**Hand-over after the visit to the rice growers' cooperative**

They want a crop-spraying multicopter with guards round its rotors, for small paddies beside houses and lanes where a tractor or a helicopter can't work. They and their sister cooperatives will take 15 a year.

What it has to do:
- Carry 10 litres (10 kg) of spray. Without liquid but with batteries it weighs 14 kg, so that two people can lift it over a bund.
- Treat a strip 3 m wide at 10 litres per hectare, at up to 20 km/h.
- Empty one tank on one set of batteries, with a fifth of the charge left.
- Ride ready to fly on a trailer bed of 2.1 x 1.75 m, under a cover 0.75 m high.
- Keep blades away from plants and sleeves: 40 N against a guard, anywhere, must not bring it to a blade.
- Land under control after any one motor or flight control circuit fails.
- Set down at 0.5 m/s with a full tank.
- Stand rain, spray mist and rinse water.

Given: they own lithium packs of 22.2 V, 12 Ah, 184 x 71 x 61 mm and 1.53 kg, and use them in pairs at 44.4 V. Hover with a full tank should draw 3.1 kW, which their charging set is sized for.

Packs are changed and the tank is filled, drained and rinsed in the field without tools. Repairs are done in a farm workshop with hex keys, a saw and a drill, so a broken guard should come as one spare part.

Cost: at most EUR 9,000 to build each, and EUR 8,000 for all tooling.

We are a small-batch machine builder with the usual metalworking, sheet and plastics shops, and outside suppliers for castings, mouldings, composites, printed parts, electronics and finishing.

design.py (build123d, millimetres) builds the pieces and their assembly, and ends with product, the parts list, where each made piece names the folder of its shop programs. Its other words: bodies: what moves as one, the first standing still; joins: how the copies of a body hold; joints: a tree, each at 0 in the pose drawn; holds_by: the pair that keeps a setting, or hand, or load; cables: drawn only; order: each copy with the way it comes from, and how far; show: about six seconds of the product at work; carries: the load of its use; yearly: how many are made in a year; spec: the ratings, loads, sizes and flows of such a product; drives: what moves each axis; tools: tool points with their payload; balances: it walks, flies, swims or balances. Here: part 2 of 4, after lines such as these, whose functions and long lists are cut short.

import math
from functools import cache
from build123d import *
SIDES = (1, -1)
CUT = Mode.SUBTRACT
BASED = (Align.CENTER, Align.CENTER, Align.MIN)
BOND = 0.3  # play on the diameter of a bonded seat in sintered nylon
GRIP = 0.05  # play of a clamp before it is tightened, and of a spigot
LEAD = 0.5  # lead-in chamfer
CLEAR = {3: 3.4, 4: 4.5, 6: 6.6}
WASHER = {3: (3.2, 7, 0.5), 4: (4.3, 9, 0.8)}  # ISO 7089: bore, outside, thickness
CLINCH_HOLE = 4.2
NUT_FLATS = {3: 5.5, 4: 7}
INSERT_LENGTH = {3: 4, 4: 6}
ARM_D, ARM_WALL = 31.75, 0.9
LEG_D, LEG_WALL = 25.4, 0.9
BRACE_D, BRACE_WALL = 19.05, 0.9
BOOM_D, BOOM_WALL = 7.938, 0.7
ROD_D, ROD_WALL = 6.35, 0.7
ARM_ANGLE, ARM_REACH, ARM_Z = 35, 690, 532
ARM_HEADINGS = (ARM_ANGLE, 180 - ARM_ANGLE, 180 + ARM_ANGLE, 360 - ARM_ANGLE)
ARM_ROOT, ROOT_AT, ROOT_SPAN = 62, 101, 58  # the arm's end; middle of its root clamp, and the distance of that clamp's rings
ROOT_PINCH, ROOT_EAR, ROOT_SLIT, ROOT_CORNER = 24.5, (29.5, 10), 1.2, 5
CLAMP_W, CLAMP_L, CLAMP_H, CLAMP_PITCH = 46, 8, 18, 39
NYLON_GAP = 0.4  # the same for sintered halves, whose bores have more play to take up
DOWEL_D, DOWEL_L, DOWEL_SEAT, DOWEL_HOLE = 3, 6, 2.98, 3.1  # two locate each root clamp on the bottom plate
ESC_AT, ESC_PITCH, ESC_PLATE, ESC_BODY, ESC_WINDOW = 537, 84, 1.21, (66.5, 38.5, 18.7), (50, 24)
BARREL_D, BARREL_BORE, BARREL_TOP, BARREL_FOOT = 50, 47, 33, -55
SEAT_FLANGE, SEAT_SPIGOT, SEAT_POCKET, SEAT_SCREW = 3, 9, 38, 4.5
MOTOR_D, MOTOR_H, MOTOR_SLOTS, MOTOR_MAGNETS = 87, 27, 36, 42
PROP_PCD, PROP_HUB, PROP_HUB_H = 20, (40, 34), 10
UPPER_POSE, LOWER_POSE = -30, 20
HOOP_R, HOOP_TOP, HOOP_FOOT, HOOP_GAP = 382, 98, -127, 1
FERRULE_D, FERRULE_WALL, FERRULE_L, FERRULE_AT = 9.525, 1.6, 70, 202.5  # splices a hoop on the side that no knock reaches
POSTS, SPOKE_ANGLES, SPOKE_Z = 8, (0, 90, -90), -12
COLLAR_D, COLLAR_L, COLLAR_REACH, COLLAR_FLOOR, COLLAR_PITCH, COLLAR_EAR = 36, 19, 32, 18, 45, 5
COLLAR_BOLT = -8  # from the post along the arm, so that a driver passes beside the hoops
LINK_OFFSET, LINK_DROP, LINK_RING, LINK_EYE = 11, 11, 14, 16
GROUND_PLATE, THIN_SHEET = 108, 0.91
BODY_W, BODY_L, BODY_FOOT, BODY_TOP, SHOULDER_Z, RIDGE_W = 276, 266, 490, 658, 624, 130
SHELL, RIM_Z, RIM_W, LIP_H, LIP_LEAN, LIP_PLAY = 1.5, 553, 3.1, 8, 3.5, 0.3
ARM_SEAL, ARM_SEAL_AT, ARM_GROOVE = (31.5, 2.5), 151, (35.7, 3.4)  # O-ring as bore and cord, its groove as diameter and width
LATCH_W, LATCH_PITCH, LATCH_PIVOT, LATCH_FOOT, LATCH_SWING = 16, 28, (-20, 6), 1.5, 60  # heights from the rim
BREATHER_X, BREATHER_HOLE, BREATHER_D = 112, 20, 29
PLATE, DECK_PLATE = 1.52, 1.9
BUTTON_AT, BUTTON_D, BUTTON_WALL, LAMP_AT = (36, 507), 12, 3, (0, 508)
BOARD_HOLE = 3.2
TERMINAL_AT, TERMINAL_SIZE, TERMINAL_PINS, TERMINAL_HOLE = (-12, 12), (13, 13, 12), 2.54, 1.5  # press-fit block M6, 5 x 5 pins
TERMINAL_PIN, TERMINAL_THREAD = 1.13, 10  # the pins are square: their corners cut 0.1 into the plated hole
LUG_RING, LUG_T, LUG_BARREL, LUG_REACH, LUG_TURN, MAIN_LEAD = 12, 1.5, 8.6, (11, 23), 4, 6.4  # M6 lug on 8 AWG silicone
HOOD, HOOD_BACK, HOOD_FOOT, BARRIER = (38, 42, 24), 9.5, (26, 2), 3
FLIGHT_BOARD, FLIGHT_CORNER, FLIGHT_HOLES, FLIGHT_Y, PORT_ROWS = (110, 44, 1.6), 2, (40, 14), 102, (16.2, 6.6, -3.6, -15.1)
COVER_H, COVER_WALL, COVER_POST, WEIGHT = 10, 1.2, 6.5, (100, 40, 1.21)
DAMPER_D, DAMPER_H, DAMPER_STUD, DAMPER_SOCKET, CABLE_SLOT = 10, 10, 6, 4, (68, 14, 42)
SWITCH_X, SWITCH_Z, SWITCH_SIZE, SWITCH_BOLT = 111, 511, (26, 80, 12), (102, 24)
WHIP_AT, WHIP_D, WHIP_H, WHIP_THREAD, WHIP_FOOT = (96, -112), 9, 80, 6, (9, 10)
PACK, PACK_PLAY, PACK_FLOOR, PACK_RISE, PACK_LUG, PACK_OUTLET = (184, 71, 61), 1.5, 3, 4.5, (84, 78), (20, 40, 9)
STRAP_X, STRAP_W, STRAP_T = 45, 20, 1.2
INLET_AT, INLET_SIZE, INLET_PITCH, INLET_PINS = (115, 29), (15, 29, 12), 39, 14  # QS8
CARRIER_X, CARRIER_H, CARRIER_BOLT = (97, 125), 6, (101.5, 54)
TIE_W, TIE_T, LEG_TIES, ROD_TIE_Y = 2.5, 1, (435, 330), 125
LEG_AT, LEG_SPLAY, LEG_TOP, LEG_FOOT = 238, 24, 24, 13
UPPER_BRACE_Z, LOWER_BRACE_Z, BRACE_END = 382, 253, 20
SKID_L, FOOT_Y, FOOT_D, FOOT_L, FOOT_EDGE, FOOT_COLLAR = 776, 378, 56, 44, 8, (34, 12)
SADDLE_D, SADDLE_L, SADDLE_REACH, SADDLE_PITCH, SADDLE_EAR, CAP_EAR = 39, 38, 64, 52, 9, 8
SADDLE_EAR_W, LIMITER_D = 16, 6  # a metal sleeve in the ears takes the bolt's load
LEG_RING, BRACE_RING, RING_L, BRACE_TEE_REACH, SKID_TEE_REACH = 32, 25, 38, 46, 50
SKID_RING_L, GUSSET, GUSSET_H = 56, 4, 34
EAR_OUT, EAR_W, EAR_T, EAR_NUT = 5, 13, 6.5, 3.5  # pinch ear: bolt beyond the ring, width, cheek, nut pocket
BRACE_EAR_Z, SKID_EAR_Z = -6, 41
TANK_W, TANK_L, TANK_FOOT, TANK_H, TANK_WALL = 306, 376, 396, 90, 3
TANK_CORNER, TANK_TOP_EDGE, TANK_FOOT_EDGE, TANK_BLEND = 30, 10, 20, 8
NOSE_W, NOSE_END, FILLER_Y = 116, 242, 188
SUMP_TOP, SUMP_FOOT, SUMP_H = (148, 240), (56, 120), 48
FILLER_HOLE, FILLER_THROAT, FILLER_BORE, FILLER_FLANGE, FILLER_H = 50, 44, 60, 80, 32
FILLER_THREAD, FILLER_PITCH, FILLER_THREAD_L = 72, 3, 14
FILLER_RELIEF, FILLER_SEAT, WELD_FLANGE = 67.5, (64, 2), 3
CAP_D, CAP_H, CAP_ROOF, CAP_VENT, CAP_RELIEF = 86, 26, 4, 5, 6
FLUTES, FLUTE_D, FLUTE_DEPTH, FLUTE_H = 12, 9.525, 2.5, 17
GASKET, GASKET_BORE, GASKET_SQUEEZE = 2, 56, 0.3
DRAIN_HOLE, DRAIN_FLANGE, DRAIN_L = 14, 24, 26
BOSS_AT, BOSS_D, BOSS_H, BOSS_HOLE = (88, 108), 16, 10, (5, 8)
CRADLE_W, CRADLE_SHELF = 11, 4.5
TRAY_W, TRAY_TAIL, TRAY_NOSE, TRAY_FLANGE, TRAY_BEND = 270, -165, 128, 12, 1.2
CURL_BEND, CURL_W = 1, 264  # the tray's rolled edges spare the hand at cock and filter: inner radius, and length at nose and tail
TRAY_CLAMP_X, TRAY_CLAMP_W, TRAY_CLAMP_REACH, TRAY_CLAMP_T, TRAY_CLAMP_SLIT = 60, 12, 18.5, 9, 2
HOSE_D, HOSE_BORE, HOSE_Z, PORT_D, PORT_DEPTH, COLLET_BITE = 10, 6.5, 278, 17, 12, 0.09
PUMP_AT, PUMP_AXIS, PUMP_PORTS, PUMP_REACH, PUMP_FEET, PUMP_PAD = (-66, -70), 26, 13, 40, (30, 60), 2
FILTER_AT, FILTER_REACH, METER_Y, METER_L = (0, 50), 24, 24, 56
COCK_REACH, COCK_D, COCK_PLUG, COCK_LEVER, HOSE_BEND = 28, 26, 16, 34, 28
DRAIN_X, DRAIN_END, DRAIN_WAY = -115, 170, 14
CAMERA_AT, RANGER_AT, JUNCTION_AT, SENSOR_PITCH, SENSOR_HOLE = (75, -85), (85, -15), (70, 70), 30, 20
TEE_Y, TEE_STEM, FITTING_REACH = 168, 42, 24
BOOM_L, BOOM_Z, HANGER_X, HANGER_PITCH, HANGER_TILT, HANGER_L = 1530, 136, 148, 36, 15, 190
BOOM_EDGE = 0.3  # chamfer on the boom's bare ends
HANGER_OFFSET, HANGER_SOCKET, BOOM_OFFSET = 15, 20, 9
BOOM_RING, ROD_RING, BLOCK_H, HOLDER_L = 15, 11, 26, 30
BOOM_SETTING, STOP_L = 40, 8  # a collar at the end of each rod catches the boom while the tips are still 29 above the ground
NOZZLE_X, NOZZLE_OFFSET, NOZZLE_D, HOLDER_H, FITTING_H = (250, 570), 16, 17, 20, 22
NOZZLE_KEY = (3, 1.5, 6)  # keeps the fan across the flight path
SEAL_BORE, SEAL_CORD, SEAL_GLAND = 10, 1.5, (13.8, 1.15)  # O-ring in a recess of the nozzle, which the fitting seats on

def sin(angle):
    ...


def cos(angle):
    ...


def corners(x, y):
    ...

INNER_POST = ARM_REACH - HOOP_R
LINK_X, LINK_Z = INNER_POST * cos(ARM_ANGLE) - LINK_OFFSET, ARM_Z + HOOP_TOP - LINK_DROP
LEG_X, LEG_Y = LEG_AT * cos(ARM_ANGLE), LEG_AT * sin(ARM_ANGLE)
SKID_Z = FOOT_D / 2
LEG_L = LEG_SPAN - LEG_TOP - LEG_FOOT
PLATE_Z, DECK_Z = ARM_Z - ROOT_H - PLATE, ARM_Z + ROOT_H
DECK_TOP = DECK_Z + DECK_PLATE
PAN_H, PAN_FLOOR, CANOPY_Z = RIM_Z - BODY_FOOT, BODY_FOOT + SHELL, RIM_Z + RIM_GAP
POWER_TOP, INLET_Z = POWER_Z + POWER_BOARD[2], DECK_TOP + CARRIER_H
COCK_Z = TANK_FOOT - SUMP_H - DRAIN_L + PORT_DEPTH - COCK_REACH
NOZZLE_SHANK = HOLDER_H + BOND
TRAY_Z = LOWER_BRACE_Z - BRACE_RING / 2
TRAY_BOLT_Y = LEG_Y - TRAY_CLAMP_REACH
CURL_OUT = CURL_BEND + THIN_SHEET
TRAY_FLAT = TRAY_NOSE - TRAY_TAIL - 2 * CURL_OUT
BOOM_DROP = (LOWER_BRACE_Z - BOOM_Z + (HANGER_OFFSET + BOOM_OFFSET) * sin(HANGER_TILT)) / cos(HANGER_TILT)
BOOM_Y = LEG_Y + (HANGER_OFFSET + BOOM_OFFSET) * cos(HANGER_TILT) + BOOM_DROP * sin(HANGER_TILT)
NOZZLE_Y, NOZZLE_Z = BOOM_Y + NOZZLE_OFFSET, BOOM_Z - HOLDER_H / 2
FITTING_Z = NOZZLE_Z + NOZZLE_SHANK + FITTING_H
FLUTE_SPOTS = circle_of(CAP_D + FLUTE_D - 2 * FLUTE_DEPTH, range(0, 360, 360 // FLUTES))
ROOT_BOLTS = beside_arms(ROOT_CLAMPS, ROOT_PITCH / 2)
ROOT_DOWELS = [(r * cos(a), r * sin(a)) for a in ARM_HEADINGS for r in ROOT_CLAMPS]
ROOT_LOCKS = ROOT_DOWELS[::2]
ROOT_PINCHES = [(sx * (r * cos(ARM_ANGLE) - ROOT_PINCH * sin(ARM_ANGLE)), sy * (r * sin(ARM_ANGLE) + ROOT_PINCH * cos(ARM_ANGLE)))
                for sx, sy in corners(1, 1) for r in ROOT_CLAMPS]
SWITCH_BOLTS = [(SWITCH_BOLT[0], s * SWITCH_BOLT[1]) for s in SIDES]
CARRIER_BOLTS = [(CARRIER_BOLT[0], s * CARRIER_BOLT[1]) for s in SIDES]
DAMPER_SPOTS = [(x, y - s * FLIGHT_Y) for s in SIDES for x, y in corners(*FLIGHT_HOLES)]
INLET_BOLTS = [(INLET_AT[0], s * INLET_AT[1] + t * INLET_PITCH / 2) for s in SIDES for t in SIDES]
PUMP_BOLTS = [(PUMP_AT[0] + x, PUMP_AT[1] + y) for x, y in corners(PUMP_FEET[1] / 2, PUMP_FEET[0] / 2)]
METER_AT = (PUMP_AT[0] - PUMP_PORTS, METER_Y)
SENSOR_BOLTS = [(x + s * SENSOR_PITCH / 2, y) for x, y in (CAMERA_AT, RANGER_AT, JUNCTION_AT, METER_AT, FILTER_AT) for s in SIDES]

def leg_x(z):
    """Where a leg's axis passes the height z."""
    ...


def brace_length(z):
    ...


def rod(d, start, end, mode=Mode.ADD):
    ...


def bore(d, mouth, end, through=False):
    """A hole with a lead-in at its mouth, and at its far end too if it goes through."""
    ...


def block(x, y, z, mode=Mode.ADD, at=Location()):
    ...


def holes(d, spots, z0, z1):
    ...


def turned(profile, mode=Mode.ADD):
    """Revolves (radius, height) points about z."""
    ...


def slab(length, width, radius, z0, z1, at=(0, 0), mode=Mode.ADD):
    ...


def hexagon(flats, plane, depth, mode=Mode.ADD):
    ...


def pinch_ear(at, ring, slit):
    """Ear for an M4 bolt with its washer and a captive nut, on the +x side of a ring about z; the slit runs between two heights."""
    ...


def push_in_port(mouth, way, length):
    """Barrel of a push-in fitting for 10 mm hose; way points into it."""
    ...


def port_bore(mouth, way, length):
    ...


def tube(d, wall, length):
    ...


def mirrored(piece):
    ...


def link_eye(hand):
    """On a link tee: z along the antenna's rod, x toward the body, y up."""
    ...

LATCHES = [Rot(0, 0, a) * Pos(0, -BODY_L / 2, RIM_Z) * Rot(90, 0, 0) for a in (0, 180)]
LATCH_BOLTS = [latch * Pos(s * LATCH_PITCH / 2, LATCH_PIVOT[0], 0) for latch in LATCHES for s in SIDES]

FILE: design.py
def make_power_terminal():
    with BuildPart() as terminal:
        slab(*TERMINAL_SIZE[:2], 0.3, 0, TERMINAL_SIZE[2])
        with GridLocations(TERMINAL_PINS, TERMINAL_PINS, 5, 5):
            Box(TERMINAL_PIN, TERMINAL_PIN, 3.5, align=(Align.CENTER, Align.CENTER, Align.MAX))
        holes(6, [(0, 0)], TERMINAL_SIZE[2] - TERMINAL_THREAD, TERMINAL_SIZE[2])
    return terminal.part


def make_ring_lug():
    """Its tongue lies on z = 0, and the lead leaves toward +x."""
    start, end = [(x, 0, LUG_BARREL / 2) for x in LUG_REACH]
    with BuildPart() as lug:
        rod(LUG_RING, (0, 0, 0), (0, 0, LUG_T))
        block((0, LUG_REACH[0] + 1), (-3, 3), (0, LUG_T))
        rod(LUG_BARREL, start, end)
        rod(MAIN_LEAD, (LUG_REACH[0] + 2, 0, LUG_BARREL / 2), end, CUT)
        holes(CLEAR[6], [(0, 0)], 0, LUG_T)
    return lug.part


def make_terminal_hood():
    """Stands on the power board over both terminals and lugs, with a wall between the poles; the leads leave by its open end."""
    length, width, height = HOOD
    front = length - HOOD_BACK
    with BuildPart() as hood:
        block((-HOOD_BACK, front), (-width / 2, width / 2), (0, height))
        slab(9, 2 * HOOD_FOOT[0] + 8, 4, 0, HOOD_FOOT[1])
        for s in SIDES:
            block((SHELL - HOOD_BACK, front), (s * BARRIER / 2, s * (width / 2 - SHELL)), (0, height - SHELL), CUT)
        holes(CLEAR[3], [(0, s * HOOD_FOOT[0]) for s in SIDES], 0, HOOD_FOOT[1])
    return hood.part


def make_flight_board():
    with BuildPart() as board:
        slab(*FLIGHT_BOARD[:2], FLIGHT_CORNER, 0, FLIGHT_BOARD[2])
        holes(BOARD_HOLE, corners(*FLIGHT_HOLES), 0, FLIGHT_BOARD[2])
    return board.part


def make_board_cover():
    """Stands on the flight board on four posts and keeps gloves and drips off it; the ends are open for the plugs."""
    length, width, skirt = FLIGHT_BOARD[0] + 2, FLIGHT_BOARD[1] + 2 * BOND, -FLIGHT_BOARD[2]
    with BuildPart() as cover:
        block((-length / 2, length / 2), (-width / 2 - COVER_WALL, width / 2 + COVER_WALL), (skirt, COVER_H))
        block((-length / 2, length / 2), (-width / 2, width / 2), (skirt, COVER_H - COVER_WALL), CUT)
        for x, y in corners(*FLIGHT_HOLES):
            rod(COVER_POST, (x, y, 0), (x, y, COVER_H))
        holes(CLEAR[3], corners(*FLIGHT_HOLES), 0, COVER_H)
    return cover.part


def make_board_weight():
    """Brings board and cover to 80 g, which on four dampers of 0.3 N/mm swing at 20 Hz: the rotors turn at 35 Hz and more."""
    with BuildPart() as weight:
        slab(*WEIGHT[:2], 4, 0, WEIGHT[2])
        holes(CLEAR[3], corners(*FLIGHT_HOLES), 0, WEIGHT[2])
    return weight.part


def make_radio_antenna():
    """Sleeve dipole on a bulkhead foot: it stands on z = 0, above both metal plates and inside the nylon canopy."""
    r, neck, foot = WHIP_D / 2, WHIP_THREAD / 2, -DECK_PLATE - WHIP_FOOT[1]
    with BuildPart() as whip:
        turned([(0, foot), (neck, foot), (neck, 0), (r + 1, 0), (r + 1, 12), (r, 14), (r - 0.7, WHIP_H - 2), (r - 2, WHIP_H), (0, WHIP_H)])
    return whip.part


def panel_nut(d, flats):
    with BuildPart() as nut:
        hexagon(flats, Plane.XY, 2.5)
        holes(d, [(0, 0)], 0, 2.5)
    return nut.part


def case(size, radius=2, tapped=0):
    """A bought unit's case on z = 0, with two M3 holes below at the pitch tapped."""
    with BuildPart() as unit:
        slab(size[0], size[1], radius, 0, size[2])
        if tapped:
            holes(3, [(s * tapped / 2, 0) for s in SIDES], 0, 7)
    return unit.part


def make_battery():
    """Its leads leave by the block on top, and are long enough to lift their plug."""
    with BuildPart() as pack:
        Box(*PACK, align=BASED)
        fillet(pack.edges(), 4)
        slab(*PACK_OUTLET[:2], 3, PACK[2], PACK[2] + PACK_OUTLET[2])
    return pack.part


def make_battery_strap():
    with BuildPart() as strap:
        with BuildSketch(Plane.YZ):
            for grow, mode in ((STRAP_T, Mode.ADD), (0, CUT)):
                with Locations((0, (PACK[2] - PACK_FLOOR) / 2)):
                    Rectangle(2 * (PACK[1] + grow), PACK[2] + PACK_FLOOR + 2 * grow, mode=mode)
        extrude(amount=STRAP_W / 2, both=True)
        slab(STRAP_W + 6, 16, 3, PACK[2] + STRAP_T, PACK[2] + STRAP_T + 3)
    return strap.part


def make_battery_socket():
    """QS8 panel socket; its flange lies on z = 0."""
    with BuildPart() as socket:
        slab(*INLET_SIZE[:2], 1, -INLET_SIZE[2], 0)
        slab(INLET_SIZE[0] + 3, INLET_PITCH + 9, 3, 0, 3)
        slab(INLET_SIZE[0] - 3, INLET_SIZE[1] - 3, 1, -7, 3, mode=CUT)
        holes(BOARD_HOLE, [(0, s * INLET_PITCH / 2) for s in SIDES], 0, 3)
    return socket.part


def make_battery_plug():
    with BuildPart() as plug:
        slab(INLET_SIZE[0] - 3 + GRIP, INLET_SIZE[1] - 3 + GRIP, 1, -7, 3)
        slab(*INLET_SIZE[:2], 2, 3, 22)
    return plug.part


def make_main_switch():
    with BuildPart() as switch:
        slab(*SWITCH_SIZE[:2], 2, 0, SWITCH_SIZE[2])
        holes(BOARD_HOLE, [(x - SWITCH_X, y) for x, y in SWITCH_BOLTS], 0, SWITCH_SIZE[2])
    return switch.part


def make_inlet_carrier():
    """Lies on the deck, z = 0. Both sockets, their series link and the main switch are wired on it on the bench, and go through the deck's notch as one."""
    (inner, outer), foot, half = CARRIER_X, SWITCH_Z + SWITCH_SIZE[2] - DECK_TOP, CARRIER_BOLT[1] + 4.5
    with BuildPart() as carrier:
        slab(outer - inner, 2 * half, 3, 0, 3, ((inner + outer) / 2, 0))
        slab(INLET_SIZE[0] + 5, 2 * CARRIER_BOLT[1] - 1, 3, 0, CARRIER_H, (INLET_AT[0], 0))
        block((SWITCH_BOLT[0] - 1, SWITCH_BOLT[0] + 1), (-SWITCH_BOLT[1], SWITCH_BOLT[1]), (foot, 0))
        for (x, y), s in zip(SWITCH_BOLTS, SIDES):
            rod(8, (x, y, foot), (x, y, 0))
            slab(INLET_SIZE[0] + 2 * BOND, INLET_SIZE[1] + 2 * BOND, 1, 0, CARRIER_H, (INLET_AT[0], s * INLET_AT[1]), CUT)
        holes(4, SWITCH_BOLTS, foot, foot + 6.5)
        holes(4, INLET_BOLTS, 0, CARRIER_H)
        holes(CLEAR[3], CARRIER_BOLTS, 0, 3)
    return carrier.part


def make_stop_button():
    with BuildPart() as button:
        turned([(0, -16), (BUTTON_D / 2, -16), (BUTTON_D / 2, 0), (8, 0), (8, 2), (5, 2), (5, 4), (9, 4), (9, 6), (6, 8), (0, 8)])
    return button.part


def make_lamp():
    with BuildPart() as lamp:
        turned([(0, 0), (2.9, 0), (2.9, 1), (2.5, 1), (2.5, 6.1), (0, 6.1)])
        with Locations((0, 0, 6.1)):
            Sphere(2.5)
        block((-1.5, 1.5), (-0.25, 0.25), (-4, 0))
    return lamp.part


def wall_grommet(hole, leads, wall=SHELL):
    """Slit, and closed round its leads, which are given as diameter and offset."""
    r = hole / 2
    with BuildPart() as grommet:
        turned([(0, 1.2), (r + 2, 1.2), (r + 2, 0), (r, 0), (r, -wall), (r + 2, -wall), (r + 2, -wall - 1.2), (0, -wall - 1.2)])
        for d, x in leads:
            holes(d, [(x, 0)], -wall - 1.2, 1.2)
    return grommet.part


def cable_tie(r, bundle, apart):
    """Round a tube of radius r and the leads that lie apart from its axis, toward +x."""
    lean = math.degrees(math.acos((r - bundle) / apart))
    with BuildPart() as tie:
        with BuildSketch():
            for grow, mode in ((TIE_T, Mode.ADD), (0, CUT)):
                ends = ((0, r + grow), (apart, bundle + grow))
                side = [(x + size * cos(lean), size * sin(lean)) for x, size in ends]
                Polygon(*[(x, -y) for x, y in side], *side[::-1], align=None, mode=mode)
                for x, size in ends:
                    with Locations((x, 0)):
                        Circle(size, mode=mode)
        extrude(amount=TIE_W / 2, both=True)
        block((-r - 4, -r - TIE_T / 2), (-2.2, 2.2), (-2.4, 2.4))
    return tie.part


def make_damper():
    """A hollow silicone ball between a stud and a socket."""
    r, seat = DAMPER_D / 2, DAMPER_H - DAMPER_SOCKET - 1
    with BuildPart() as damper:
        turned([(0, -DAMPER_STUD), (1.5, -DAMPER_STUD), (1.5, 0), (r - 1.5, 0), (r - 1.5, 1), (r, 3), (r, seat), (r - 2, seat + 2), (r - 2, DAMPER_H), (0, DAMPER_H),
                (0, seat), (r - 1.5, seat), (r - 0.8, 3.3), (r - 2.2, 1.5), (0, 1.5)])
        holes(3, [(0, 0)], DAMPER_H - DAMPER_SOCKET, DAMPER_H)
    return damper.part


# ---------------------------------------------------------------- landing gear
def make_leg():
    return tube(LEG_D, LEG_WALL, LEG_L)


def make_upper_brace():
    return tube(BRACE_D, BRACE_WALL, brace_length(UPPER_BRACE_Z))


def make_lower_brace():
    return tube(BRACE_D, BRACE_WALL, brace_length(LOWER_BRACE_Z))


def make_skid():
    return tube(BRACE_D, BRACE_WALL, SKID_L)


def make_right_leg_saddle():
    """The arm lies along x; the leg leans outward, parallel to the boom."""
    down = Vector(sin(LEG_SPLAY) * cos(ARM_ANGLE), -sin(LEG_SPLAY) * sin(ARM_ANGLE), -cos(LEG_SPLAY))
    seat = -NYLON_GAP - SADDLE_EAR
    with BuildPart() as saddle:
        rod(SADDLE_D, (-SADDLE_L / 2, 0, 0), (SADDLE_L / 2, 0, 0))
        rod(LEG_RING, down * 6, down * SADDLE_REACH)
        slab(SADDLE_EAR_W, SADDLE_PITCH + 12, 5, seat, 0)
        split(bisect_by=Plane.XY.offset(-NYLON_GAP), keep=Keep.BOTTOM)
        rod(ARM_D, (-SADDLE_L, 0, 0), (SADDLE_L, 0, 0), CUT)
        bore(LEG_D + BOND, down * SADDLE_REACH, down * LEG_TOP)
        holes(LIMITER_D + BOND, [(0, s * SADDLE_PITCH / 2) for s in SIDES], seat, 0)
    return saddle.part


def make_left_leg_saddle():
    return mirrored(make_right_leg_saddle())


def make_saddle_cap():
    with BuildPart() as cap:
        rod(SADDLE_D, (-SADDLE_L / 2, 0, 0), (SADDLE_L / 2, 0, 0))
        slab(SADDLE_EAR_W, SADDLE_PITCH + 12, 5, 0, NYLON_GAP + CAP_EAR)
        split(bisect_by=Plane.XY.offset(NYLON_GAP), keep=Keep.TOP)
        rod(ARM_D, (-SADDLE_L, 0, 0), (SADDLE_L, 0, 0), CUT)
        holes(LIMITER_D + BOND, [(0, s * SADDLE_PITCH / 2) for s in SIDES], 0, NYLON_GAP + CAP_EAR)
    return cap.part


def make_saddle_sleeve():
    """As long as both ears once they have closed."""
    return tube(LIMITER_D, (LIMITER_D - WASHER[4][0]) / 2, SADDLE_EAR + CAP_EAR)


def make_brace_tee():
    """The leg runs along z, pinched by the ear; the brace is bonded into the socket."""
    inward = Vector(-cos(LEG_SPLAY), 0, sin(LEG_SPLAY))
    toe = inward * (BRACE_TEE_REACH - 2) - Vector(sin(LEG_SPLAY), 0, cos(LEG_SPLAY)) * (BRACE_RING / 2 - 0.5)
    with BuildPart() as tee:
        rod(LEG_RING, (0, 0, -RING_L / 2), (0, 0, RING_L / 2))
        rod(BRACE_RING, inward * 4, inward * BRACE_TEE_REACH)
        with BuildSketch(Plane.XZ):
            Polygon((0, 0), (toe.X, toe.Z), (1 - LEG_RING / 2, 1 - RING_L / 2), align=None)
        extrude(amount=GUSSET / 2, both=True)
        pinch_ear(Pos(0, 0, BRACE_EAR_Z), LEG_RING, (-RING_L, RING_L))
        rod(LEG_D + GRIP, (0, 0, -RING_L), (0, 0, RING_L), CUT)
        bore(LEG_D + GRIP, (0, 0, -RING_L / 2), (0, 0, 0))
        bore(BRACE_D + BOND, inward * BRACE_TEE_REACH, inward * BRACE_END)
    return tee.part


def make_skid_tee():
    with BuildPart() as tee:
        rod(BRACE_RING, (0, -SKID_RING_L / 2, 0), (0, SKID_RING_L / 2, 0))
        with BuildSketch(Plane.YZ):
            Polygon(*[(s * y, z) for s in SIDES for y, z in ((SKID_RING_L / 2 - 1, BRACE_RING / 2 - 1), (LEG_RING / 2 - 1, GUSSET_H))[::s]], align=None)
        extrude(amount=GUSSET / 2, both=True)
        turned([(0, 0), (BRACE_RING / 2 - 1, 0), (LEG_RING / 2, LEG_FOOT - 2), (LEG_RING / 2, SKID_TEE_REACH), (0, SKID_TEE_REACH)])
        pinch_ear(Rot(0, 0, 180) * Pos(0, 0, SKID_EAR_Z), LEG_RING, (LEG_FOOT + 5 - SKID_EAR_Z, RING_L))
        bore(LEG_D + GRIP, (0, 0, SKID_TEE_REACH), (0, 0, LEG_FOOT))
        bore(BRACE_D + BOND, (0, -SKID_RING_L / 2, 0), (0, SKID_RING_L / 2, 0), through=True)
    return tee.part


def make_foot():
    """Widest at z = 0, where the mould parts; the skid comes from below."""
    r, end, collar, mouth = FOOT_D / 2, FOOT_L / 2, FOOT_COLLAR[0] / 2, -FOOT_L / 2 - FOOT_COLLAR[1]
    with BuildPart() as foot:
        turned([(0, end), (r - FOOT_EDGE - 1, end), (r - 0.5, end - FOOT_EDGE), (r, 0), (r - 0.5, FOOT_EDGE - end), (r - FOOT_EDGE, -end),
                (collar, -end), (collar - 0.5, mouth), (0, mouth)])
        fillet([e for e in foot.edges().filter_by(GeomType.CIRCLE) if e.radius > collar + 1 and abs(e.arc_center.Z) > 1], 4)
        bore(BRACE_D + BOND, (0, 0, mouth), (0, 0, SKID_L / 2 - FOOT_Y))
    return foot.part


# ---------------------------------------------------------------- tank
@cache
def tank_form(inset=0):
    """The tank's outside, or with inset its room; origin in the middle of its floor."""
    slope = (SUMP_TOP[0] - SUMP_FOOT[0]) / 2 / SUMP_H, (SUMP_TOP[1] - SUMP_FOOT[1]) / 2 / SUMP_H
    with BuildPart() as form:
        with BuildSketch(Plane.XY.offset(inset)) as plan:
            Rectangle(TANK_W - 2 * inset, TANK_L - 2 * inset)
            Rectangle(NOSE_W - 2 * inset, NOSE_END - inset, align=(Align.CENTER, Align.MIN))
            fillet([v for v in plan.vertices() if abs(v.X) < NOSE_W and v.Y < TANK_L / 2 + 1], TANK_FOOT_EDGE + inset)
            fillet([v for v in plan.vertices() if abs(v.X) > NOSE_W or v.Y > NOSE_END - inset - 1], TANK_CORNER - inset)
        extrude(amount=TANK_H - 2 * inset)
        fillet(form.faces().sort_by(Axis.Z)[-1].edges(), TANK_TOP_EDGE - inset)
        fillet(form.faces().sort_by(Axis.Z)[0].edges(), TANK_FOOT_EDGE - inset)
        for z in (inset, inset - SUMP_H):
            with BuildSketch(Plane.XY.offset(z)):
                RectangleRounded(*[top + 2 * k * z - 2 * inset * math.hypot(1, k) for top, k in zip(SUMP_TOP, slope)], 20 - inset)
        loft(ruled=True)
        rim = [e for e in form.edges() if abs(e.center().Z - inset) < 0.01 and abs(e.center().X) < SUMP_TOP[0] / 2 + 9 and abs(e.center().Y) < SUMP_TOP[1] / 2 + 9]
        fillet(rim, TANK_BLEND + inset)
        fillet(form.faces().sort_by(Axis.Z)[0].edges(), TANK_BLEND - inset)
    return form.part


def make_tank():
    outside, room = tank_form(), tank_form(TANK_WALL)
    with BuildPart() as tank:
        add(outside)
        add(room, mode=CUT)
        holes(FILLER_HOLE, [(0, FILLER_Y)], TANK_H - 2 * TANK_WALL, TANK_H)
        holes(DRAIN_HOLE, [(0, 0)], -SUMP_H, 2 * TANK_WALL - SUMP_H)
    return tank.part


def make_filler_neck():
    """Thread M72 x 3; its flange is spin-welded to the tank."""
    pilot, thread, relief = FILLER_HOLE / 2 - BOND, FILLER_THREAD / 2, FILLER_RELIEF / 2
    with BuildPart() as neck:
        turned([(FILLER_THROAT / 2, -TANK_WALL), (pilot - LEAD, -TANK_WALL), (pilot, LEAD - TANK_WALL), (pilot, 0), (FILLER_FLANGE / 2, 0),
                (FILLER_FLANGE / 2, WELD_FLANGE), (relief, WELD_FLANGE), (relief, FILLER_H - FILLER_THREAD_L), (thread, FILLER_H - FILLER_THREAD_L),
                (thread, FILLER_H - 1), (thread - 1, FILLER_H), (FILLER_SEAT[0] / 2, FILLER_H), (FILLER_SEAT[0] / 2, FILLER_H - FILLER_SEAT[1]),
                (FILLER_BORE / 2, FILLER_H - FILLER_SEAT[1]), (FILLER_BORE / 2, (FILLER_BORE - FILLER_THROAT) / 2), (FILLER_THROAT / 2, 0)])
    return neck.part


def make_filler_cap():
    """The underside of its roof lies on z = 0; a groove there ends the thread and keeps the gasket. Flutes give a wet glove its grip."""
    r, thread, mouth = CAP_D / 2, FILLER_THREAD / 2, CAP_ROOF - CAP_H
    with BuildPart() as cap:
        turned([(CAP_VENT / 2, 0), (thread + LEAD, 0), (thread + LEAD, -CAP_RELIEF), (thread, -CAP_RELIEF), (thread, mouth), (r - 1, mouth), (r, mouth + 1),
                (r, CAP_ROOF - 2), (r - 2, CAP_ROOF), (CAP_VENT / 2, CAP_ROOF)])
        holes(FLUTE_D, FLUTE_SPOTS, CAP_ROOF - FLUTE_H, CAP_ROOF)
    return cap.part


def make_vent_valve():
    """Lets air in as the tank empties and no liquid out."""
    r = CAP_VENT / 2
    with BuildPart() as valve:
        turned([(r - 1, CAP_ROOF + 1), (r + 2, CAP_ROOF + 1), (r + 2, CAP_ROOF), (r, CAP_ROOF), (r, 0), (r + 0.5, 0), (r - 0.3, -2), (0.8, -7), (0, -7), (0, -5.5), (r - 1, -1.5)])
    return valve.part


def make_cap_gasket():
    with BuildPart() as gasket:
        with BuildSketch():
            Circle(FILLER_THREAD / 2 - 1)
            Circle(GASKET_BORE / 2, mode=CUT)
        extrude(amount=GASKET)
    return gasket.part


def make_strainer():
    r, basket = FILLER_BORE / 2 - 1, FILLER_THROAT / 2 - 1
    with BuildPart() as strainer:
        turned([(r - 2, 0), (FILLER_SEAT[0] / 2 - BOND, 0), (FILLER_SEAT[0] / 2 - BOND, -FILLER_SEAT[1]), (r, -FILLER_SEAT[1]), (basket, -20),
                (basket - 1, -80), (0, -80), (0, -78.5), (basket - 2.5, -78.5), (basket - 1.5, -20)])
        for angle in (0, 60, 120):
            for z in ((-48, -24), (-76, -52)):
                block((-r, r), (-7, 7), z, CUT, Rot(0, 0, angle))
    return strainer.part


def make_tank_outlet():
    """Spin-welded under the sump; its spigot is a 10 mm push-in stem."""
    pilot, stem = DRAIN_HOLE / 2 - BOND, HOSE_D / 2
    with BuildPart() as outlet:
        turned([(HOSE_BORE / 2, TANK_WALL), (pilot - LEAD, TANK_WALL), (pilot, TANK_WALL - LEAD), (pilot, 0), (DRAIN_FLANGE / 2, 0),
                (DRAIN_FLANGE / 2, -WELD_FLANGE), (stem, -WELD_FLANGE), (stem, LEAD - DRAIN_L), (stem - LEAD, -DRAIN_L), (HOSE_BORE / 2, -DRAIN_L)])
    return outlet.part


def make_tank_boss():
    with BuildPart() as boss:
        turned([(0, BOSS_H), (BOSS_D / 2, BOSS_H), (BOSS_D / 2, LEAD), (BOSS_D / 2 - LEAD, 0), (0, 0)])
        holes(BOSS_HOLE[0], [(0, 0)], 0, BOSS_HOLE[1])
    return boss.part


def make_tank_cradle():
    """On the brace along x; the tank's floor lies on its top, and its shelf points inward (-y) under a boss."""
    top, reach = TANK_FOOT - UPPER_BRACE_Z, LEG_Y - BOSS_AT[1]
    shelf = top - BOSS_H
    with BuildPart() as cradle:
        with BuildSketch(Plane.YZ) as side:
            Polygon((22, top), (-reach + BOSS_D / 2 + 3, top), (-reach + BOSS_D / 2 + 3, shelf), (-reach - 7, shelf), (-reach - 7, shelf - CRADLE_SHELF),
                    (-reach + 8, shelf - CRADLE_SHELF), (-8, -16), (19, -16), align=None)
            fillet(side.vertices().group_by(Axis.Y)[0], 5)
        extrude(amount=CRADLE_W / 2, both=True)
        bore(BRACE_D + BOND, (-CRADLE_W / 2, 0, 0), (CRADLE_W / 2, 0, 0), through=True)
        holes(CLEAR[4], [(0, -reach)], shelf - CRADLE_SHELF, shelf)
    return cradle.part


# ---------------------------------------------------------------- tray, pump and boom
def curl():
    """Section of a rolled edge: the sheet arrives from -x with its outside on y = 0, and turns under until its cut edge faces it."""
    with BuildSketch() as section:
        with Locations((0, -CURL_OUT)):
            Circle(CURL_OUT)
            Circle(CURL_BEND, mode=CUT)
            Rectangle(2 * CURL_OUT, 2 * CURL_OUT, align=(Align.MAX, Align.MIN), mode=CUT)
    return section.sketch


def make_tray():
    """Its top lies on z = 0; the side flanges are bent down, and all four edges are curled inward by three quarters of a turn."""
    rim, half, middle, depth = curl(), TRAY_FLAT / 2, (TRAY_NOSE + TRAY_TAIL) / 2, TRAY_FLANGE - CURL_OUT
    with BuildPart() as tray:
        with BuildSketch(Plane.XZ.offset(-middle)):
            for inset, mode in ((0, Mode.ADD), (THIN_SHEET, CUT)):
                with Locations((0, -depth)):
                    RectangleRounded(TRAY_W - 2 * inset, 2 * (depth - inset), TRAY_BEND + THIN_SHEET - inset, mode=mode)
            split(bisect_by=Plane.XZ.offset(depth), keep=Keep.BOTTOM)
        extrude(amount=half, both=True)
        for s in SIDES:
            extrude(Plane((s * TRAY_W / 2, middle, -depth), x_dir=(0, 0, -1), z_dir=(0, -s, 0)) * rim, half, both=True)
            extrude(Plane((0, middle + s * half, 0), x_dir=(0, s, 0), z_dir=(s, 0, 0)) * rim, CURL_W / 2, both=True)
        holes(CLEAR[3], corners(TRAY_CLAMP_X, TRAY_BOLT_Y) + PUMP_BOLTS + SENSOR_BOLTS, -THIN_SHEET, 0)
        holes(SENSOR_HOLE, [CAMERA_AT, RANGER_AT], -THIN_SHEET, 0)
        holes(DRAIN_WAY, [(DRAIN_X, 0)], -THIN_SHEET, 0)
    return tray.part


def make_tray_clamp():
    """A P-clamp on the brace along x; one bolt draws its tails shut and holds the tray."""
    foot = -BRACE_RING / 2
    slit = foot + TRAY_CLAMP_T / 2
    with BuildPart() as clamp:
        rod(BRACE_RING - 0.2, (-TRAY_CLAMP_W / 2, 0, 0), (TRAY_CLAMP_W / 2, 0, 0))
        block((-TRAY_CLAMP_W / 2, TRAY_CLAMP_W / 2), (-TRAY_CLAMP_REACH - 5, 0), (foot, foot + TRAY_CLAMP_T))
        bore(BRACE_D + GRIP, (-TRAY_CLAMP_W / 2, 0, 0), (TRAY_CLAMP_W / 2, 0, 0), through=True)
        block((-TRAY_CLAMP_W, TRAY_CLAMP_W), (-2 * TRAY_CLAMP_REACH, 0), (slit - TRAY_CLAMP_SLIT / 2, slit + TRAY_CLAMP_SLIT / 2), CUT)
        holes(CLEAR[3], [(0, -TRAY_CLAMP_REACH)], foot, foot + TRAY_CLAMP_T)
    return clamp.part


def make_pump_pad():
    with BuildPart() as pad:
        slab(PUMP_FEET[1] + 12, PUMP_FEET[0] + 12, 4, 0, PUMP_PAD)
        holes(CLEAR[3], corners(PUMP_FEET[1] / 2, PUMP_FEET[0] / 2), 0, PUMP_PAD)
    return pad.part


def make_pump_body():
    """Diaphragm head on its foot, with the crank case and the stator's tube toward +x; the cap on top holds the bypass valve."""
    port = HOSE_Z - TRAY_Z - PUMP_PAD
    with BuildPart() as pump:
        slab(PUMP_FEET[1] + 12, PUMP_FEET[0] + 12, 4, 0, 3)
        slab(46, 46, 8, 3, PUMP_AXIS + 22)
        rod(14, (0, 10, PUMP_AXIS + 22), (0, 10, PUMP_AXIS + 30))
        rod(22, (0, 0, PUMP_AXIS), (58, 0, PUMP_AXIS))
        rod(36, (42, 0, PUMP_AXIS), (58, 0, PUMP_AXIS))
        for s in SIDES:
            push_in_port((s * PUMP_PORTS, PUMP_REACH, port), (0, -1, 0), 24)
            port_bore((s * PUMP_PORTS, PUMP_REACH, port), (0, -1, 0), 30)
        rod(HOSE_BORE + 1, (-PUMP_PORTS - 4, PUMP_REACH - 28, port), (PUMP_PORTS + 4, PUMP_REACH - 28, port), CUT)
        rod(6, (-10, 0, PUMP_AXIS), (58, 0, PUMP_AXIS), CUT)
        rod(15, (-4, 0, PUMP_AXIS), (4, 0, PUMP_AXIS), CUT)
        holes(CLEAR[3], corners(PUMP_FEET[1] / 2, PUMP_FEET[0] / 2), 0, 3)
    return pump.part


def make_pump_rotor():
    """Magnet can, shaft and eccentric, along x."""
    with BuildPart() as rotor:
        rod(42, (40, 0, 0), (62, 0, 0))
        rod(37, (40, 0, 0), (58.1, 0, 0), CUT)
        rod(6 - GRIP, (-9, 0, 0), (60, 0, 0))
        rod(11, (-3.9, 0, 1.5), (3.9, 0, 1.5))
    return rotor.part


def make_cock_body():
    """Three-way cock on the tank's stem, which enters from above: the pump is fed toward +x, the drain toward -x."""
    with BuildPart() as cock:
        rod(COCK_D, (0, -COCK_D / 2, 0), (0, COCK_D / 2, 0))
        push_in_port((-COCK_REACH, 0, 0), (1, 0, 0), 2 * COCK_REACH)
        push_in_port((0, 0, COCK_REACH), (0, 0, -1), COCK_REACH)
        for s in SIDES:
            port_bore((s * COCK_REACH, 0, 0), (-s, 0, 0), COCK_REACH - 5)
        holes(HOSE_D - COLLET_BITE, [(0, 0)], COCK_REACH - PORT_DEPTH, COCK_REACH)
        holes(HOSE_BORE, [(0, 0)], 5, COCK_REACH)
        rod(COCK_PLUG, (0, -COCK_PLUG / 2, 0), (0, COCK_PLUG / 2, 0), CUT)
        rod(COCK_PLUG / 2, (0, -COCK_D / 2, 0), (0, 0, 0), CUT)
        # The lever's two stops
        for s in SIDES:
            block((-9, -4), (-COCK_D / 2 - 4, 1 - COCK_D / 2), (s * 6, s * 9))
    return cock.part


def make_cock_plug():
    """L-bored, with its lever toward the tail: level to spray, down to shut the tank, up to drain it."""
    face, half = -COCK_D / 2 - GRIP, (COCK_PLUG - GRIP) / 2
    with BuildPart() as plug:
        rod(2 * half, (0, -half, 0), (0, half, 0))
        rod(half - GRIP, (0, face - 8, 0), (0, 0, 0))
        block((0, COCK_LEVER), (face - 8, face), (-4, 4))
        rod(HOSE_BORE, (-2, 0, 0), (COCK_PLUG, 0, 0), CUT)
        rod(HOSE_BORE - 0.1, (0, 0, 0), (0, 0, COCK_PLUG), CUT)
    return plug.part

def make_line_filter():
    """On the tray, z = 0; the liquid passes along x, and the bowl unscrews upward."""
    z = HOSE_Z - TRAY_Z
    with BuildPart() as strainer:
        slab(SENSOR_PITCH + 8, 24, 4, 0, 9)
        turned([(0, 9), (11, 9), (11, z - 12), (14, z - 10), (14, z + 12), (15, z + 12), (15, z + 30), (12, z + 34), (0, z + 34)])
        push_in_port((-FILTER_REACH, 0, z), (1, 0, 0), 2 * FILTER_REACH)
        for s in SIDES:
            port_bore((s * FILTER_REACH, 0, z), (-s, 0, 0), FILTER_REACH - 5)
        rod(18, (0, 0, z - 8), (0, 0, z + 30), CUT)
        holes(3, [(s * SENSOR_PITCH / 2, 0) for s in SIDES], 0, 7)
    return strainer.part


def make_flow_meter():
    z = HOSE_Z - TRAY_Z
    with BuildPart() as meter:
        slab(SENSOR_PITCH + 8, 24, 4, 0, 9)
        slab(24, 24, 6, 9, z + 12)
        push_in_port((0, -METER_L / 2, z), (0, 1, 0), METER_L)
        for s in SIDES:
            port_bore((0, s * METER_L / 2, z), (0, -s, 0), METER_L / 2)
        holes(3, [(s * SENSOR_PITCH / 2, 0) for s in SIDES], 0, 7)
    return meter.part


def sensor(size):
    with BuildPart() as unit:
        add(case(size, 4, SENSOR_PITCH))
        rod(SENSOR_HOLE - 2, (0, 0, 0), (0, 0, -5))
    return unit.part


def make_line_tee():
    with BuildPart() as tee:
        push_in_port((-FITTING_REACH, 0, 0), (1, 0, 0), 2 * FITTING_REACH)
        rod(PORT_D - 1, (0, -TEE_STEM, 0), (0, 0, 0))
        port_bore((0, -TEE_STEM, 0), (0, 1, 0), TEE_STEM)
        rod(HOSE_BORE + 0.5, (PORT_DEPTH - FITTING_REACH, 0, 0), (FITTING_REACH - PORT_DEPTH, 0, 0), CUT)
        for s in SIDES:
            port_bore((s * FITTING_REACH, 0, 0), (-s, 0, 0), PORT_DEPTH)
    return tee.part


def make_tee_clip():
    """Bonded on the brace along x; the line tee's stem is bonded in its eye."""
    rise = HOSE_Z - LOWER_BRACE_Z
    with BuildPart() as clip:
        rod(BRACE_RING, (-6, 0, 0), (6, 0, 0))
        rod(PORT_D + 4, (0, -7, rise), (0, 7, rise))
        block((-5, 5), (-6, 6), (0, rise))
        bore(BRACE_D + BOND, (-6, 0, 0), (6, 0, 0), through=True)
        bore(PORT_D - 1 + BOND, (0, 7, rise), (0, -7, rise), through=True)
    return clip.part


def make_boom():
    with BuildPart() as boom:
        add(tube(BOOM_D, BOOM_WALL, BOOM_L))
        chamfer(boom.edges().filter_by(GeomType.CIRCLE).group_by(SortBy.RADIUS)[-1], BOOM_EDGE)
    return boom.part


def make_hanger_rod():
    return tube(ROD_D, ROD_WALL, HANGER_L)


def make_rod_stop():
    with BuildPart() as stop:
        rod(ROD_RING, (0, 0, 0), (0, 0, STOP_L))
        bore(ROD_D + BOND, (0, 0, 0), (0, 0, STOP_L), through=True)
    return stop.part


def make_hanger_clamp():
    """Pinched on the brace along x, so that the boom's angle can be set; two rods hang from its sockets."""
    with BuildPart() as clamp:
        rod(BRACE_RING, (-HANGER_PITCH / 2 - 6, 0, 0), (HANGER_PITCH / 2 + 6, 0, 0))
        for s in SIDES:
            rod(ROD_RING, (s * HANGER_PITCH / 2, HANGER_OFFSET, 4), (s * HANGER_PITCH / 2, HANGER_OFFSET, -HANGER_SOCKET))
            bore(ROD_D + BOND, (s * HANGER_PITCH / 2, HANGER_OFFSET, -HANGER_SOCKET), (s * HANGER_PITCH / 2, HANGER_OFFSET, 0))
        pinch_ear(Rot(0, -90, 0), BRACE_RING, (-HANGER_PITCH, HANGER_PITCH))
        bore(BRACE_D + GRIP, (-HANGER_PITCH / 2 - 6, 0, 0), (HANGER_PITCH / 2 + 6, 0, 0), through=True)
    return clamp.part


BLOCK_EARS = [Location(Plane((s * HANGER_PITCH / 2, -BOOM_OFFSET, 0), x_dir=(0, -1, 0), z_dir=(0, 0, s))) for s in SIDES]
HOLDER_EAR = Location(Plane((0, 0, 0), x_dir=(0, -1, 0), z_dir=(-1, 0, 0)))


def make_boom_block():
    """Bonded on the boom and pinched on two rods, so that the boom can be set lower, down to their stops."""
    with BuildPart() as hanger:
        rod(BOOM_RING, (-HANGER_PITCH / 2 - 6, 0, 0), (HANGER_PITCH / 2 + 6, 0, 0))
        for ear in BLOCK_EARS:
            ends = [(ear * Pos(0, 0, s * BLOCK_H / 2)).position for s in SIDES]
            rod(ROD_RING, *ends)
            pinch_ear(ear, ROD_RING, (-BLOCK_H, BLOCK_H))
            bore(ROD_D + GRIP, *ends, through=True)
        bore(BOOM_D + BOND, (-HANGER_PITCH / 2 - 6, 0, 0), (HANGER_PITCH / 2 + 6, 0, 0), through=True)
    return hanger.part


def make_nozzle_holder():
    """Pinched on the boom, so that a nozzle can be aimed and set anywhere out to the boom's end; hoses are cut to suit."""
    ends = [(s * HOLDER_L / 2, 0, 0) for s in SIDES]
    with BuildPart() as holder:
        rod(BOOM_RING, *ends)
        rod(NOZZLE_D + 8, (0, NOZZLE_OFFSET, -HOLDER_H / 2), (0, NOZZLE_OFFSET, HOLDER_H / 2))
        block((-8, 8), (0, NOZZLE_OFFSET), (-6, 6))
        pinch_ear(HOLDER_EAR, BOOM_RING, (-HOLDER_L, HOLDER_L))
        bore(BOOM_D + GRIP, *ends, through=True)
        bore(NOZZLE_D + BOND, (0, NOZZLE_OFFSET, -HOLDER_H / 2), (0, NOZZLE_OFFSET, HOLDER_H / 2), through=True)
        width, proud, high = [size + BOND for size in NOZZLE_KEY]
        block((0, NOZZLE_D / 2 + proud), (-width / 2, width / 2), (0, high), CUT, Pos(0, NOZZLE_OFFSET, -HOLDER_H / 2))
    return holder.part


def make_nozzle_body():
    """Its shoulder lies on z = 0, under the holder; the knob at the side holds the anti-drip diaphragm."""
    with BuildPart() as nozzle:
        turned([(0, NOZZLE_SHANK), (NOZZLE_D / 2, NOZZLE_SHANK), (NOZZLE_D / 2, 0), (13, 0), (13, -26), (8, -26), (8, -38), (0, -38)])
        block((0, NOZZLE_D / 2 + NOZZLE_KEY[1]), (-NOZZLE_KEY[0] / 2, NOZZLE_KEY[0] / 2), (0, NOZZLE_KEY[2]))
        rod(20, (0, 0, -13), (0, 16, -13))
        rod(25, (0, 16, -13), (0, 26, -13))
        holes(SEAL_GLAND[0], [(0, 0)], NOZZLE_SHANK - SEAL_GLAND[1], NOZZLE_SHANK)
        holes(10, [(0, 0)], NOZZLE_SHANK - 10, NOZZLE_SHANK)
        holes(5, [(0, 0)], -38, NOZZLE_SHANK)
    return nozzle.part


def make_nozzle_cap():
    """Bayonet cap with its flat-fan tip."""
    with BuildPart() as cap:
        turned([(8, -27), (11, -27), (11, -44), (6, -46), (5, -58), (0.6, -58), (0.6, -55), (2.5, -53), (2.5, -38), (8, -38)])
        for s in SIDES:
            block((s * 10, s * 16), (-1.5, 1.5), (-42, -28))
        block((-6, 6), (-0.5, 0.5), (-58, -56.5), CUT)
    return cap.part


def nozzle_fitting(ways):
    """Push-in fitting with an M10 x 1 stud below z = 0 and a port toward each of ways along x."""
    with BuildPart() as fitting:
        hexagon(21, Plane.XY, 6)
        rod(10, (0, 0, -8), (0, 0, 0))
        rod(PORT_D - 2, (0, 0, 6), (0, 0, FITTING_H))
        push_in_port((-FITTING_REACH, 0, FITTING_H), (1, 0, 0), 2 * FITTING_REACH if len(ways) > 1 else FITTING_REACH + 9)
        for s in ways:
            port_bore((s * FITTING_REACH, 0, FITTING_H), (-s, 0, 0), FITTING_REACH + 4)
        holes(5, [(0, 0)], -8, FITTING_H)
    return fitting.part


def hose(points, radius):
    """Polyurethane hose 10 x 6.5 along a flat run with rounded corners."""
    with BuildPart() as piece:
        with BuildLine() as run:
            if len(points) > 2:
                FilletPolyline(*points, radius=radius)
            else:
                Line(*points)
        with BuildSketch(Plane(points[0], z_dir=Vector(points[1]) - Vector(points[0]))):
            Circle(HOSE_D / 2)
            Circle(HOSE_BORE / 2, mode=CUT)
        sweep(path=run.wire())
    return piece.part


def make_feed_hose():
    turn, fall = COCK_REACH + HOSE_BEND + 4, math.hypot(FILTER_AT[1], COCK_Z - HOSE_Z)
    return hose([(COCK_REACH - PORT_DEPTH, 0), (turn, 0), (turn, fall), (FILTER_AT[0] + FILTER_REACH - PORT_DEPTH, fall)], HOSE_BEND)


def make_drain_hose():
    """Hangs through the tray, so that leftover mix and rinse water run into a can below the electrics."""
    return hose([(PORT_DEPTH - COCK_REACH, 0), (DRAIN_X, 0), (DRAIN_X, DRAIN_END - COCK_Z)], HOSE_BEND)


def make_suction_hose():
    x, y = PUMP_AT[0] + PUMP_PORTS, FILTER_AT[1]
    return hose([(FILTER_AT[0] + PORT_DEPTH - FILTER_REACH, y), (x, y), (x, PUMP_AT[1] + PUMP_REACH - PORT_DEPTH)], HOSE_BEND)


def make_pump_hose():
    return hose([(METER_AT[0], PUMP_AT[1] + PUMP_REACH - PORT_DEPTH), (METER_AT[0], METER_Y - METER_L / 2 + PORT_DEPTH)], 0)


def make_meter_hose():
    start, end = METER_Y + METER_L / 2, TEE_Y - TEE_STEM
    return hose([(METER_AT[0], start - PORT_DEPTH), (METER_AT[0], (start + end) / 2), (0, (start + end) / 2), (0, end + PORT_DEPTH)], 32)


def make_branch_hose():
    fall, end = math.hypot(NOZZLE_Y - TEE_Y, HOSE_Z - FITTING_Z), NOZZLE_X[0] - FITTING_REACH
    return hose([(FITTING_REACH - PORT_DEPTH, 0), (FITTING_REACH + 34, 0), (end - 34, fall), (end + PORT_DEPTH, fall)], 85)


def make_boom_hose():
    start, end = NOZZLE_X[0] + FITTING_REACH, NOZZLE_X[1] - FITTING_REACH
    return hose([(start - PORT_DEPTH, 0), (start + 25, 0), (start + 100, -16), (end - 25, 0), (end + PORT_DEPTH, 0)], 200)


# ---------------------------------------------------------------- fasteners
def screw(d, length, head):
    """Socket screw with a "cap" (ISO 4762), "button" (ISO 7380) or "sunk" (ISO 10642) head."""
    r = d / 2
    crown = {"cap": [(r, 0), (0.75 * d + 0.5, 0), (0.75 * d + 0.5, 0.9 * d), (0.75 * d + 0.2, d)],
             "button": [(r, 0), (0.95 * d, 0), (0.95 * d, 0.08 * d), (0.86 * d, 0.22 * d), (0.65 * d, 0.42 * d), (0.42 * d, 0.55 * d)],
             "sunk": [(r, -0.62 * d), (1.12 * d, 0)]}[head]
    top = crown[-1][1]
    with BuildPart() as piece:
        turned([(0, -length), (r - 0.12 * d, -length), (r, 0.12 * d - length), *crown, (0, top)])
        hexagon(d / 2 + (1 if head == "cap" else 0.5), Plane.XY.offset(top), -0.4 * d, CUT)
    return piece.part


def make_lock_nut(d):
    high = {3: 2.4, 4: 3.2}[d]
    with BuildPart() as nut:
        hexagon(NUT_FLATS[d], Plane.XY, high)
        rod(NUT_FLATS[d] - 0.4, (0, 0, high), (0, 0, d + 1))
        holes(d, [(0, 0)], 0, d + 1)
    return nut.part


def make_washer(d):
    bore_d, outside, thickness = WASHER[d]
    return tube(outside, (outside - bore_d) / 2, thickness)


def make_insert(d):
    with BuildPart() as insert:
        turned([(d / 2, 0), (d / 2 + 0.5, 0), (d / 2 + 0.5, -INSERT_LENGTH[d]), (d / 2, -INSERT_LENGTH[d])])
    return insert.part


def make_clinch_nut():
    with BuildPart() as nut:
        turned([(1.5, -0.9), (CLINCH_HOLE / 2, -0.9), (CLINCH_HOLE / 2, 0), (3.15, 0), (3.15, 1.5), (1.5, 1.5)])
    return nut.part


def make_dowel():
    with BuildPart() as dowel:
        Cylinder(DOWEL_D / 2, DOWEL_L, align=BASED)
        chamfer(dowel.edges().filter_by(GeomType.CIRCLE), 0.3)
    return dowel.part


# ---------------------------------------------------------------- places
FLIP, ALONG_X, ALONG_Y, HALF_TURN = Rot(180, 0, 0), Rot(0, 90, 0), Rot(-90, 0, 0), Rot(0, 0, 180)
ARMS = [Pos(0, 0, ARM_Z) * Rot(0, 0, a) for a in ARM_HEADINGS]
TIPS = [arm * Pos(ARM_REACH, 0, 0) for arm in ARMS]
ROOTS = [arm * Pos(ROOT_AT, 0, 0) * Rot(0, 0, 180 * k) for k, arm in enumerate(ARMS)]
# Motors count upper, lower for each arm in turn; SPIN is +1 for anticlockwise seen from above
MOTORS = [tip * end for tip in TIPS for end in (Pos(0, 0, BARREL_TOP + SEAT_FLANGE), Pos(0, 0, BARREL_FOOT - SEAT_FLANGE) * FLIP)]
SPIN = (1, -1, -1, 1, 1, -1, -1, 1)
BELLS = [m * (Rot(0, 0, ARM_HEADINGS[k // 2] - LOWER_POSE) if k % 2 else Rot(0, 0, UPPER_POSE - ARM_HEADINGS[k // 2])) for k, m in enumerate(MOTORS)]
PROPS = [bell * (Pos(0, 0, MOTOR_H + PROP_HUB_H) * FLIP if k % 2 else Pos(0, 0, MOTOR_H)) for k, bell in enumerate(BELLS)]
DISCS = [bell * Pos(0, 0, MOTOR_H + PROP_HUB_H) for bell in BELLS]
ESCS = [arm * Pos(ESC_AT, 0, 0) * turn for arm in ARMS for turn in (Location(), FLIP)]
ESC_BOLTS = [arm * Pos(ESC_AT + x, y, 0) for arm in ARMS for x, y in corners(ESC_PITCH / 2, CLAMP_PITCH / 2)]
SPOKES = [tip * Rot(0, 0, a) * Pos(0, 0, SPOKE_Z) for tip in TIPS for a in SPOKE_ANGLES]
POST_ANGLES = [360 * k // POSTS for k in range(POSTS) if 2 * k != POSTS]
STATIONS = [[tip * Rot(0, 0, a) * Pos(HOOP_R, 0, 0) for a in POST_ANGLES] for tip in TIPS]
HOOPS = [tip * Pos(0, 0, z) * Rot(0, 0, s * FERRULE_AT) for tip, s in zip(TIPS, 2 * SIDES) for z in (HOOP_FOOT, HOOP_TOP)]
INNER = [tip * HALF_TURN * Pos(HOOP_R, 0, 0) for tip in TIPS]
LINK_TEES = [s * Pos(0, 0, HOOP_TOP) for s in INNER]
COLLAR_BOLTS = [arm * Pos(INNER_POST + COLLAR_BOLT, s * COLLAR_PITCH / 2, 0) for arm in ARMS for s in SIDES]
ANTENNAS = [Pos(s * LINK_X, 0, LINK_Z) for s in SIDES]
QUARTERS = [(round(math.copysign(1, cos(a))), round(math.copysign(1, sin(a)))) for a in ARM_HEADINGS]
SADDLES = [arm * Pos(LEG_AT, 0, 0) for arm in ARMS]
SADDLE_BOLTS = [saddle * Pos(0, s * SADDLE_PITCH / 2, 0) for saddle in SADDLES for s in SIDES]


def on_legs(z):
    """A frame on each leg's axis at the height z: z up the leg, x outward."""
    return [Pos(sx * leg_x(z), sy * LEG_Y, z) * Rot(0, 0, 90 - 90 * sx) * Rot(0, -LEG_SPLAY, 0) for sx, sy in QUARTERS]


def on_braces(x, z):
    """Two frames on each brace at the height z, with y outward."""
    return [Pos(sx * x, sy * LEG_Y, z) * Rot(0, 0, 90 - 90 * sy) for sx, sy in corners(1, 1)]


def upright(spots, z, turn=Location()):
    return [Pos(x, y, z) * turn for x, y in spots]


def over(frames, z):
    return [frame * Pos(0, 0, z) for frame in frames]


def under(frames, z):
    return [frame * Pos(0, 0, -z) * FLIP for frame in frames]


HANGERS = [Pos(s * HANGER_X, LEG_Y, LOWER_BRACE_Z) * Rot(HANGER_TILT, 0, 0) for s in SIDES]
BLOCKS = [h * Pos(0, HANGER_OFFSET + BOOM_OFFSET, -BOOM_DROP) for h in HANGERS]
NOZZLES = [(s * x, NOZZLE_Y) for x in NOZZLE_X for s in SIDES]
HOLDERS = upright([(x, BOOM_Y) for x, _ in NOZZLES], BOOM_Z)
BRACE_TEES = on_legs(UPPER_BRACE_Z) + on_legs(LOWER_BRACE_Z)
EARS = ([tee * Pos(LEG_RING / 2 + EAR_OUT, 0, BRACE_EAR_Z) for tee in BRACE_TEES]
        + [tee * HALF_TURN * Pos(LEG_RING / 2 + EAR_OUT, 0, SKID_EAR_Z) for tee in on_legs(SKID_Z)]
        + [clamp * Rot(0, -90, 0) * Pos(BRACE_RING / 2 + EAR_OUT, 0, 0) for clamp in HANGERS]
        + [hanger * ear * Pos(ROD_RING / 2 + EAR_OUT, 0, 0) for hanger in BLOCKS for ear in BLOCK_EARS]
        + [holder * HOLDER_EAR * Pos(BOOM_RING / 2 + EAR_OUT, 0, 0) for holder in HOLDERS]
        + [tee * link_eye(hand) * Pos(LINK_RING / 2 + EAR_OUT, 0, 0) for tee, hand in zip(LINK_TEES, 2 * SIDES)])
PINCHES = [ear * ALONG_Y for ear in EARS]
RODS = [h * Pos(s * HANGER_PITCH / 2, HANGER_OFFSET, 0) for h in HANGERS for s in SIDES]
FLIGHT = [Pos(0, -s * FLIGHT_Y, DECK_TOP + DAMPER_H) for s in SIDES]
TERMINALS = [Pos(TERMINAL_AT[0], s * TERMINAL_AT[1], POWER_TOP) for s in SIDES]
LUGS = [terminal * Pos(0, 0, TERMINAL_SIZE[2]) * Rot(0, 0, -s * LUG_TURN) for terminal, s in zip(TERMINALS, SIDES)]
INLETS = upright([(INLET_AT[0], s * INLET_AT[1]) for s in SIDES], INLET_Z)
COCK = Pos(0, 0, COCK_Z)
BUTTON = Pos(BUTTON_AT[0], -BODY_L / 2, BUTTON_AT[1]) * Rot(90, 0, 0)
FILLER = Pos(0, FILLER_Y, TANK_FOOT + TANK_H)
CAP = FILLER * Pos(0, 0, FILLER_H + GASKET - GASKET_SQUEEZE)
PUMP = Pos(*PUMP_AT, TRAY_Z + PUMP_PAD)
FALL = Vector(0, NOZZLE_Y - TEE_Y, FITTING_Z - HOSE_Z)

PLACES = {
    "Belly pan": [Pos(0, 0, BODY_FOOT)],
    "Rim gasket": [Pos(0, 0, RIM_Z)],
    "Breather": upright([(s * BREATHER_X, 0) for s in SIDES], PAN_FLOOR),
    "Canopy": [Pos(0, 0, CANOPY_Z)],
    "Latch base": LATCHES,
    "Latch lever": LATCHES,
    "Latch screw": over(LATCH_BOLTS, LATCH_FOOT),
    "Bottom plate": [Pos(0, 0, PLATE_Z)],
    "Deck": [Pos(0, 0, DECK_Z)],
    "Arm": ARMS,
    "Arm bush": [arm * Pos(ARM_ROOT, 0, 0) * ALONG_X for arm in ARMS],
    "Arm seal": [arm * Pos(ARM_SEAL_AT, 0, 0) * ALONG_X for arm in ARMS],
    "Root clamp": ROOTS,
    "Dowel": upright(ROOT_DOWELS, PLATE_Z),
    "Root bolt": upright(ROOT_BOLTS, PLATE_Z, FLIP) + upright(ROOT_BOLTS, DECK_TOP),
    "Root pinch screw": upright(ROOT_PINCHES, ARM_Z + ROOT_EAR[1]),
    "Lock screw": upright(ROOT_LOCKS, DECK_Z),
    "Clamp half": [esc * Pos(s * ESC_PITCH / 2, 0, 0) for esc in ESCS for s in SIDES],
    "Clinch nut": upright(DAMPER_SPOTS + corners(*PACK_LUG) + CARRIER_BOLTS, DECK_Z, FLIP),
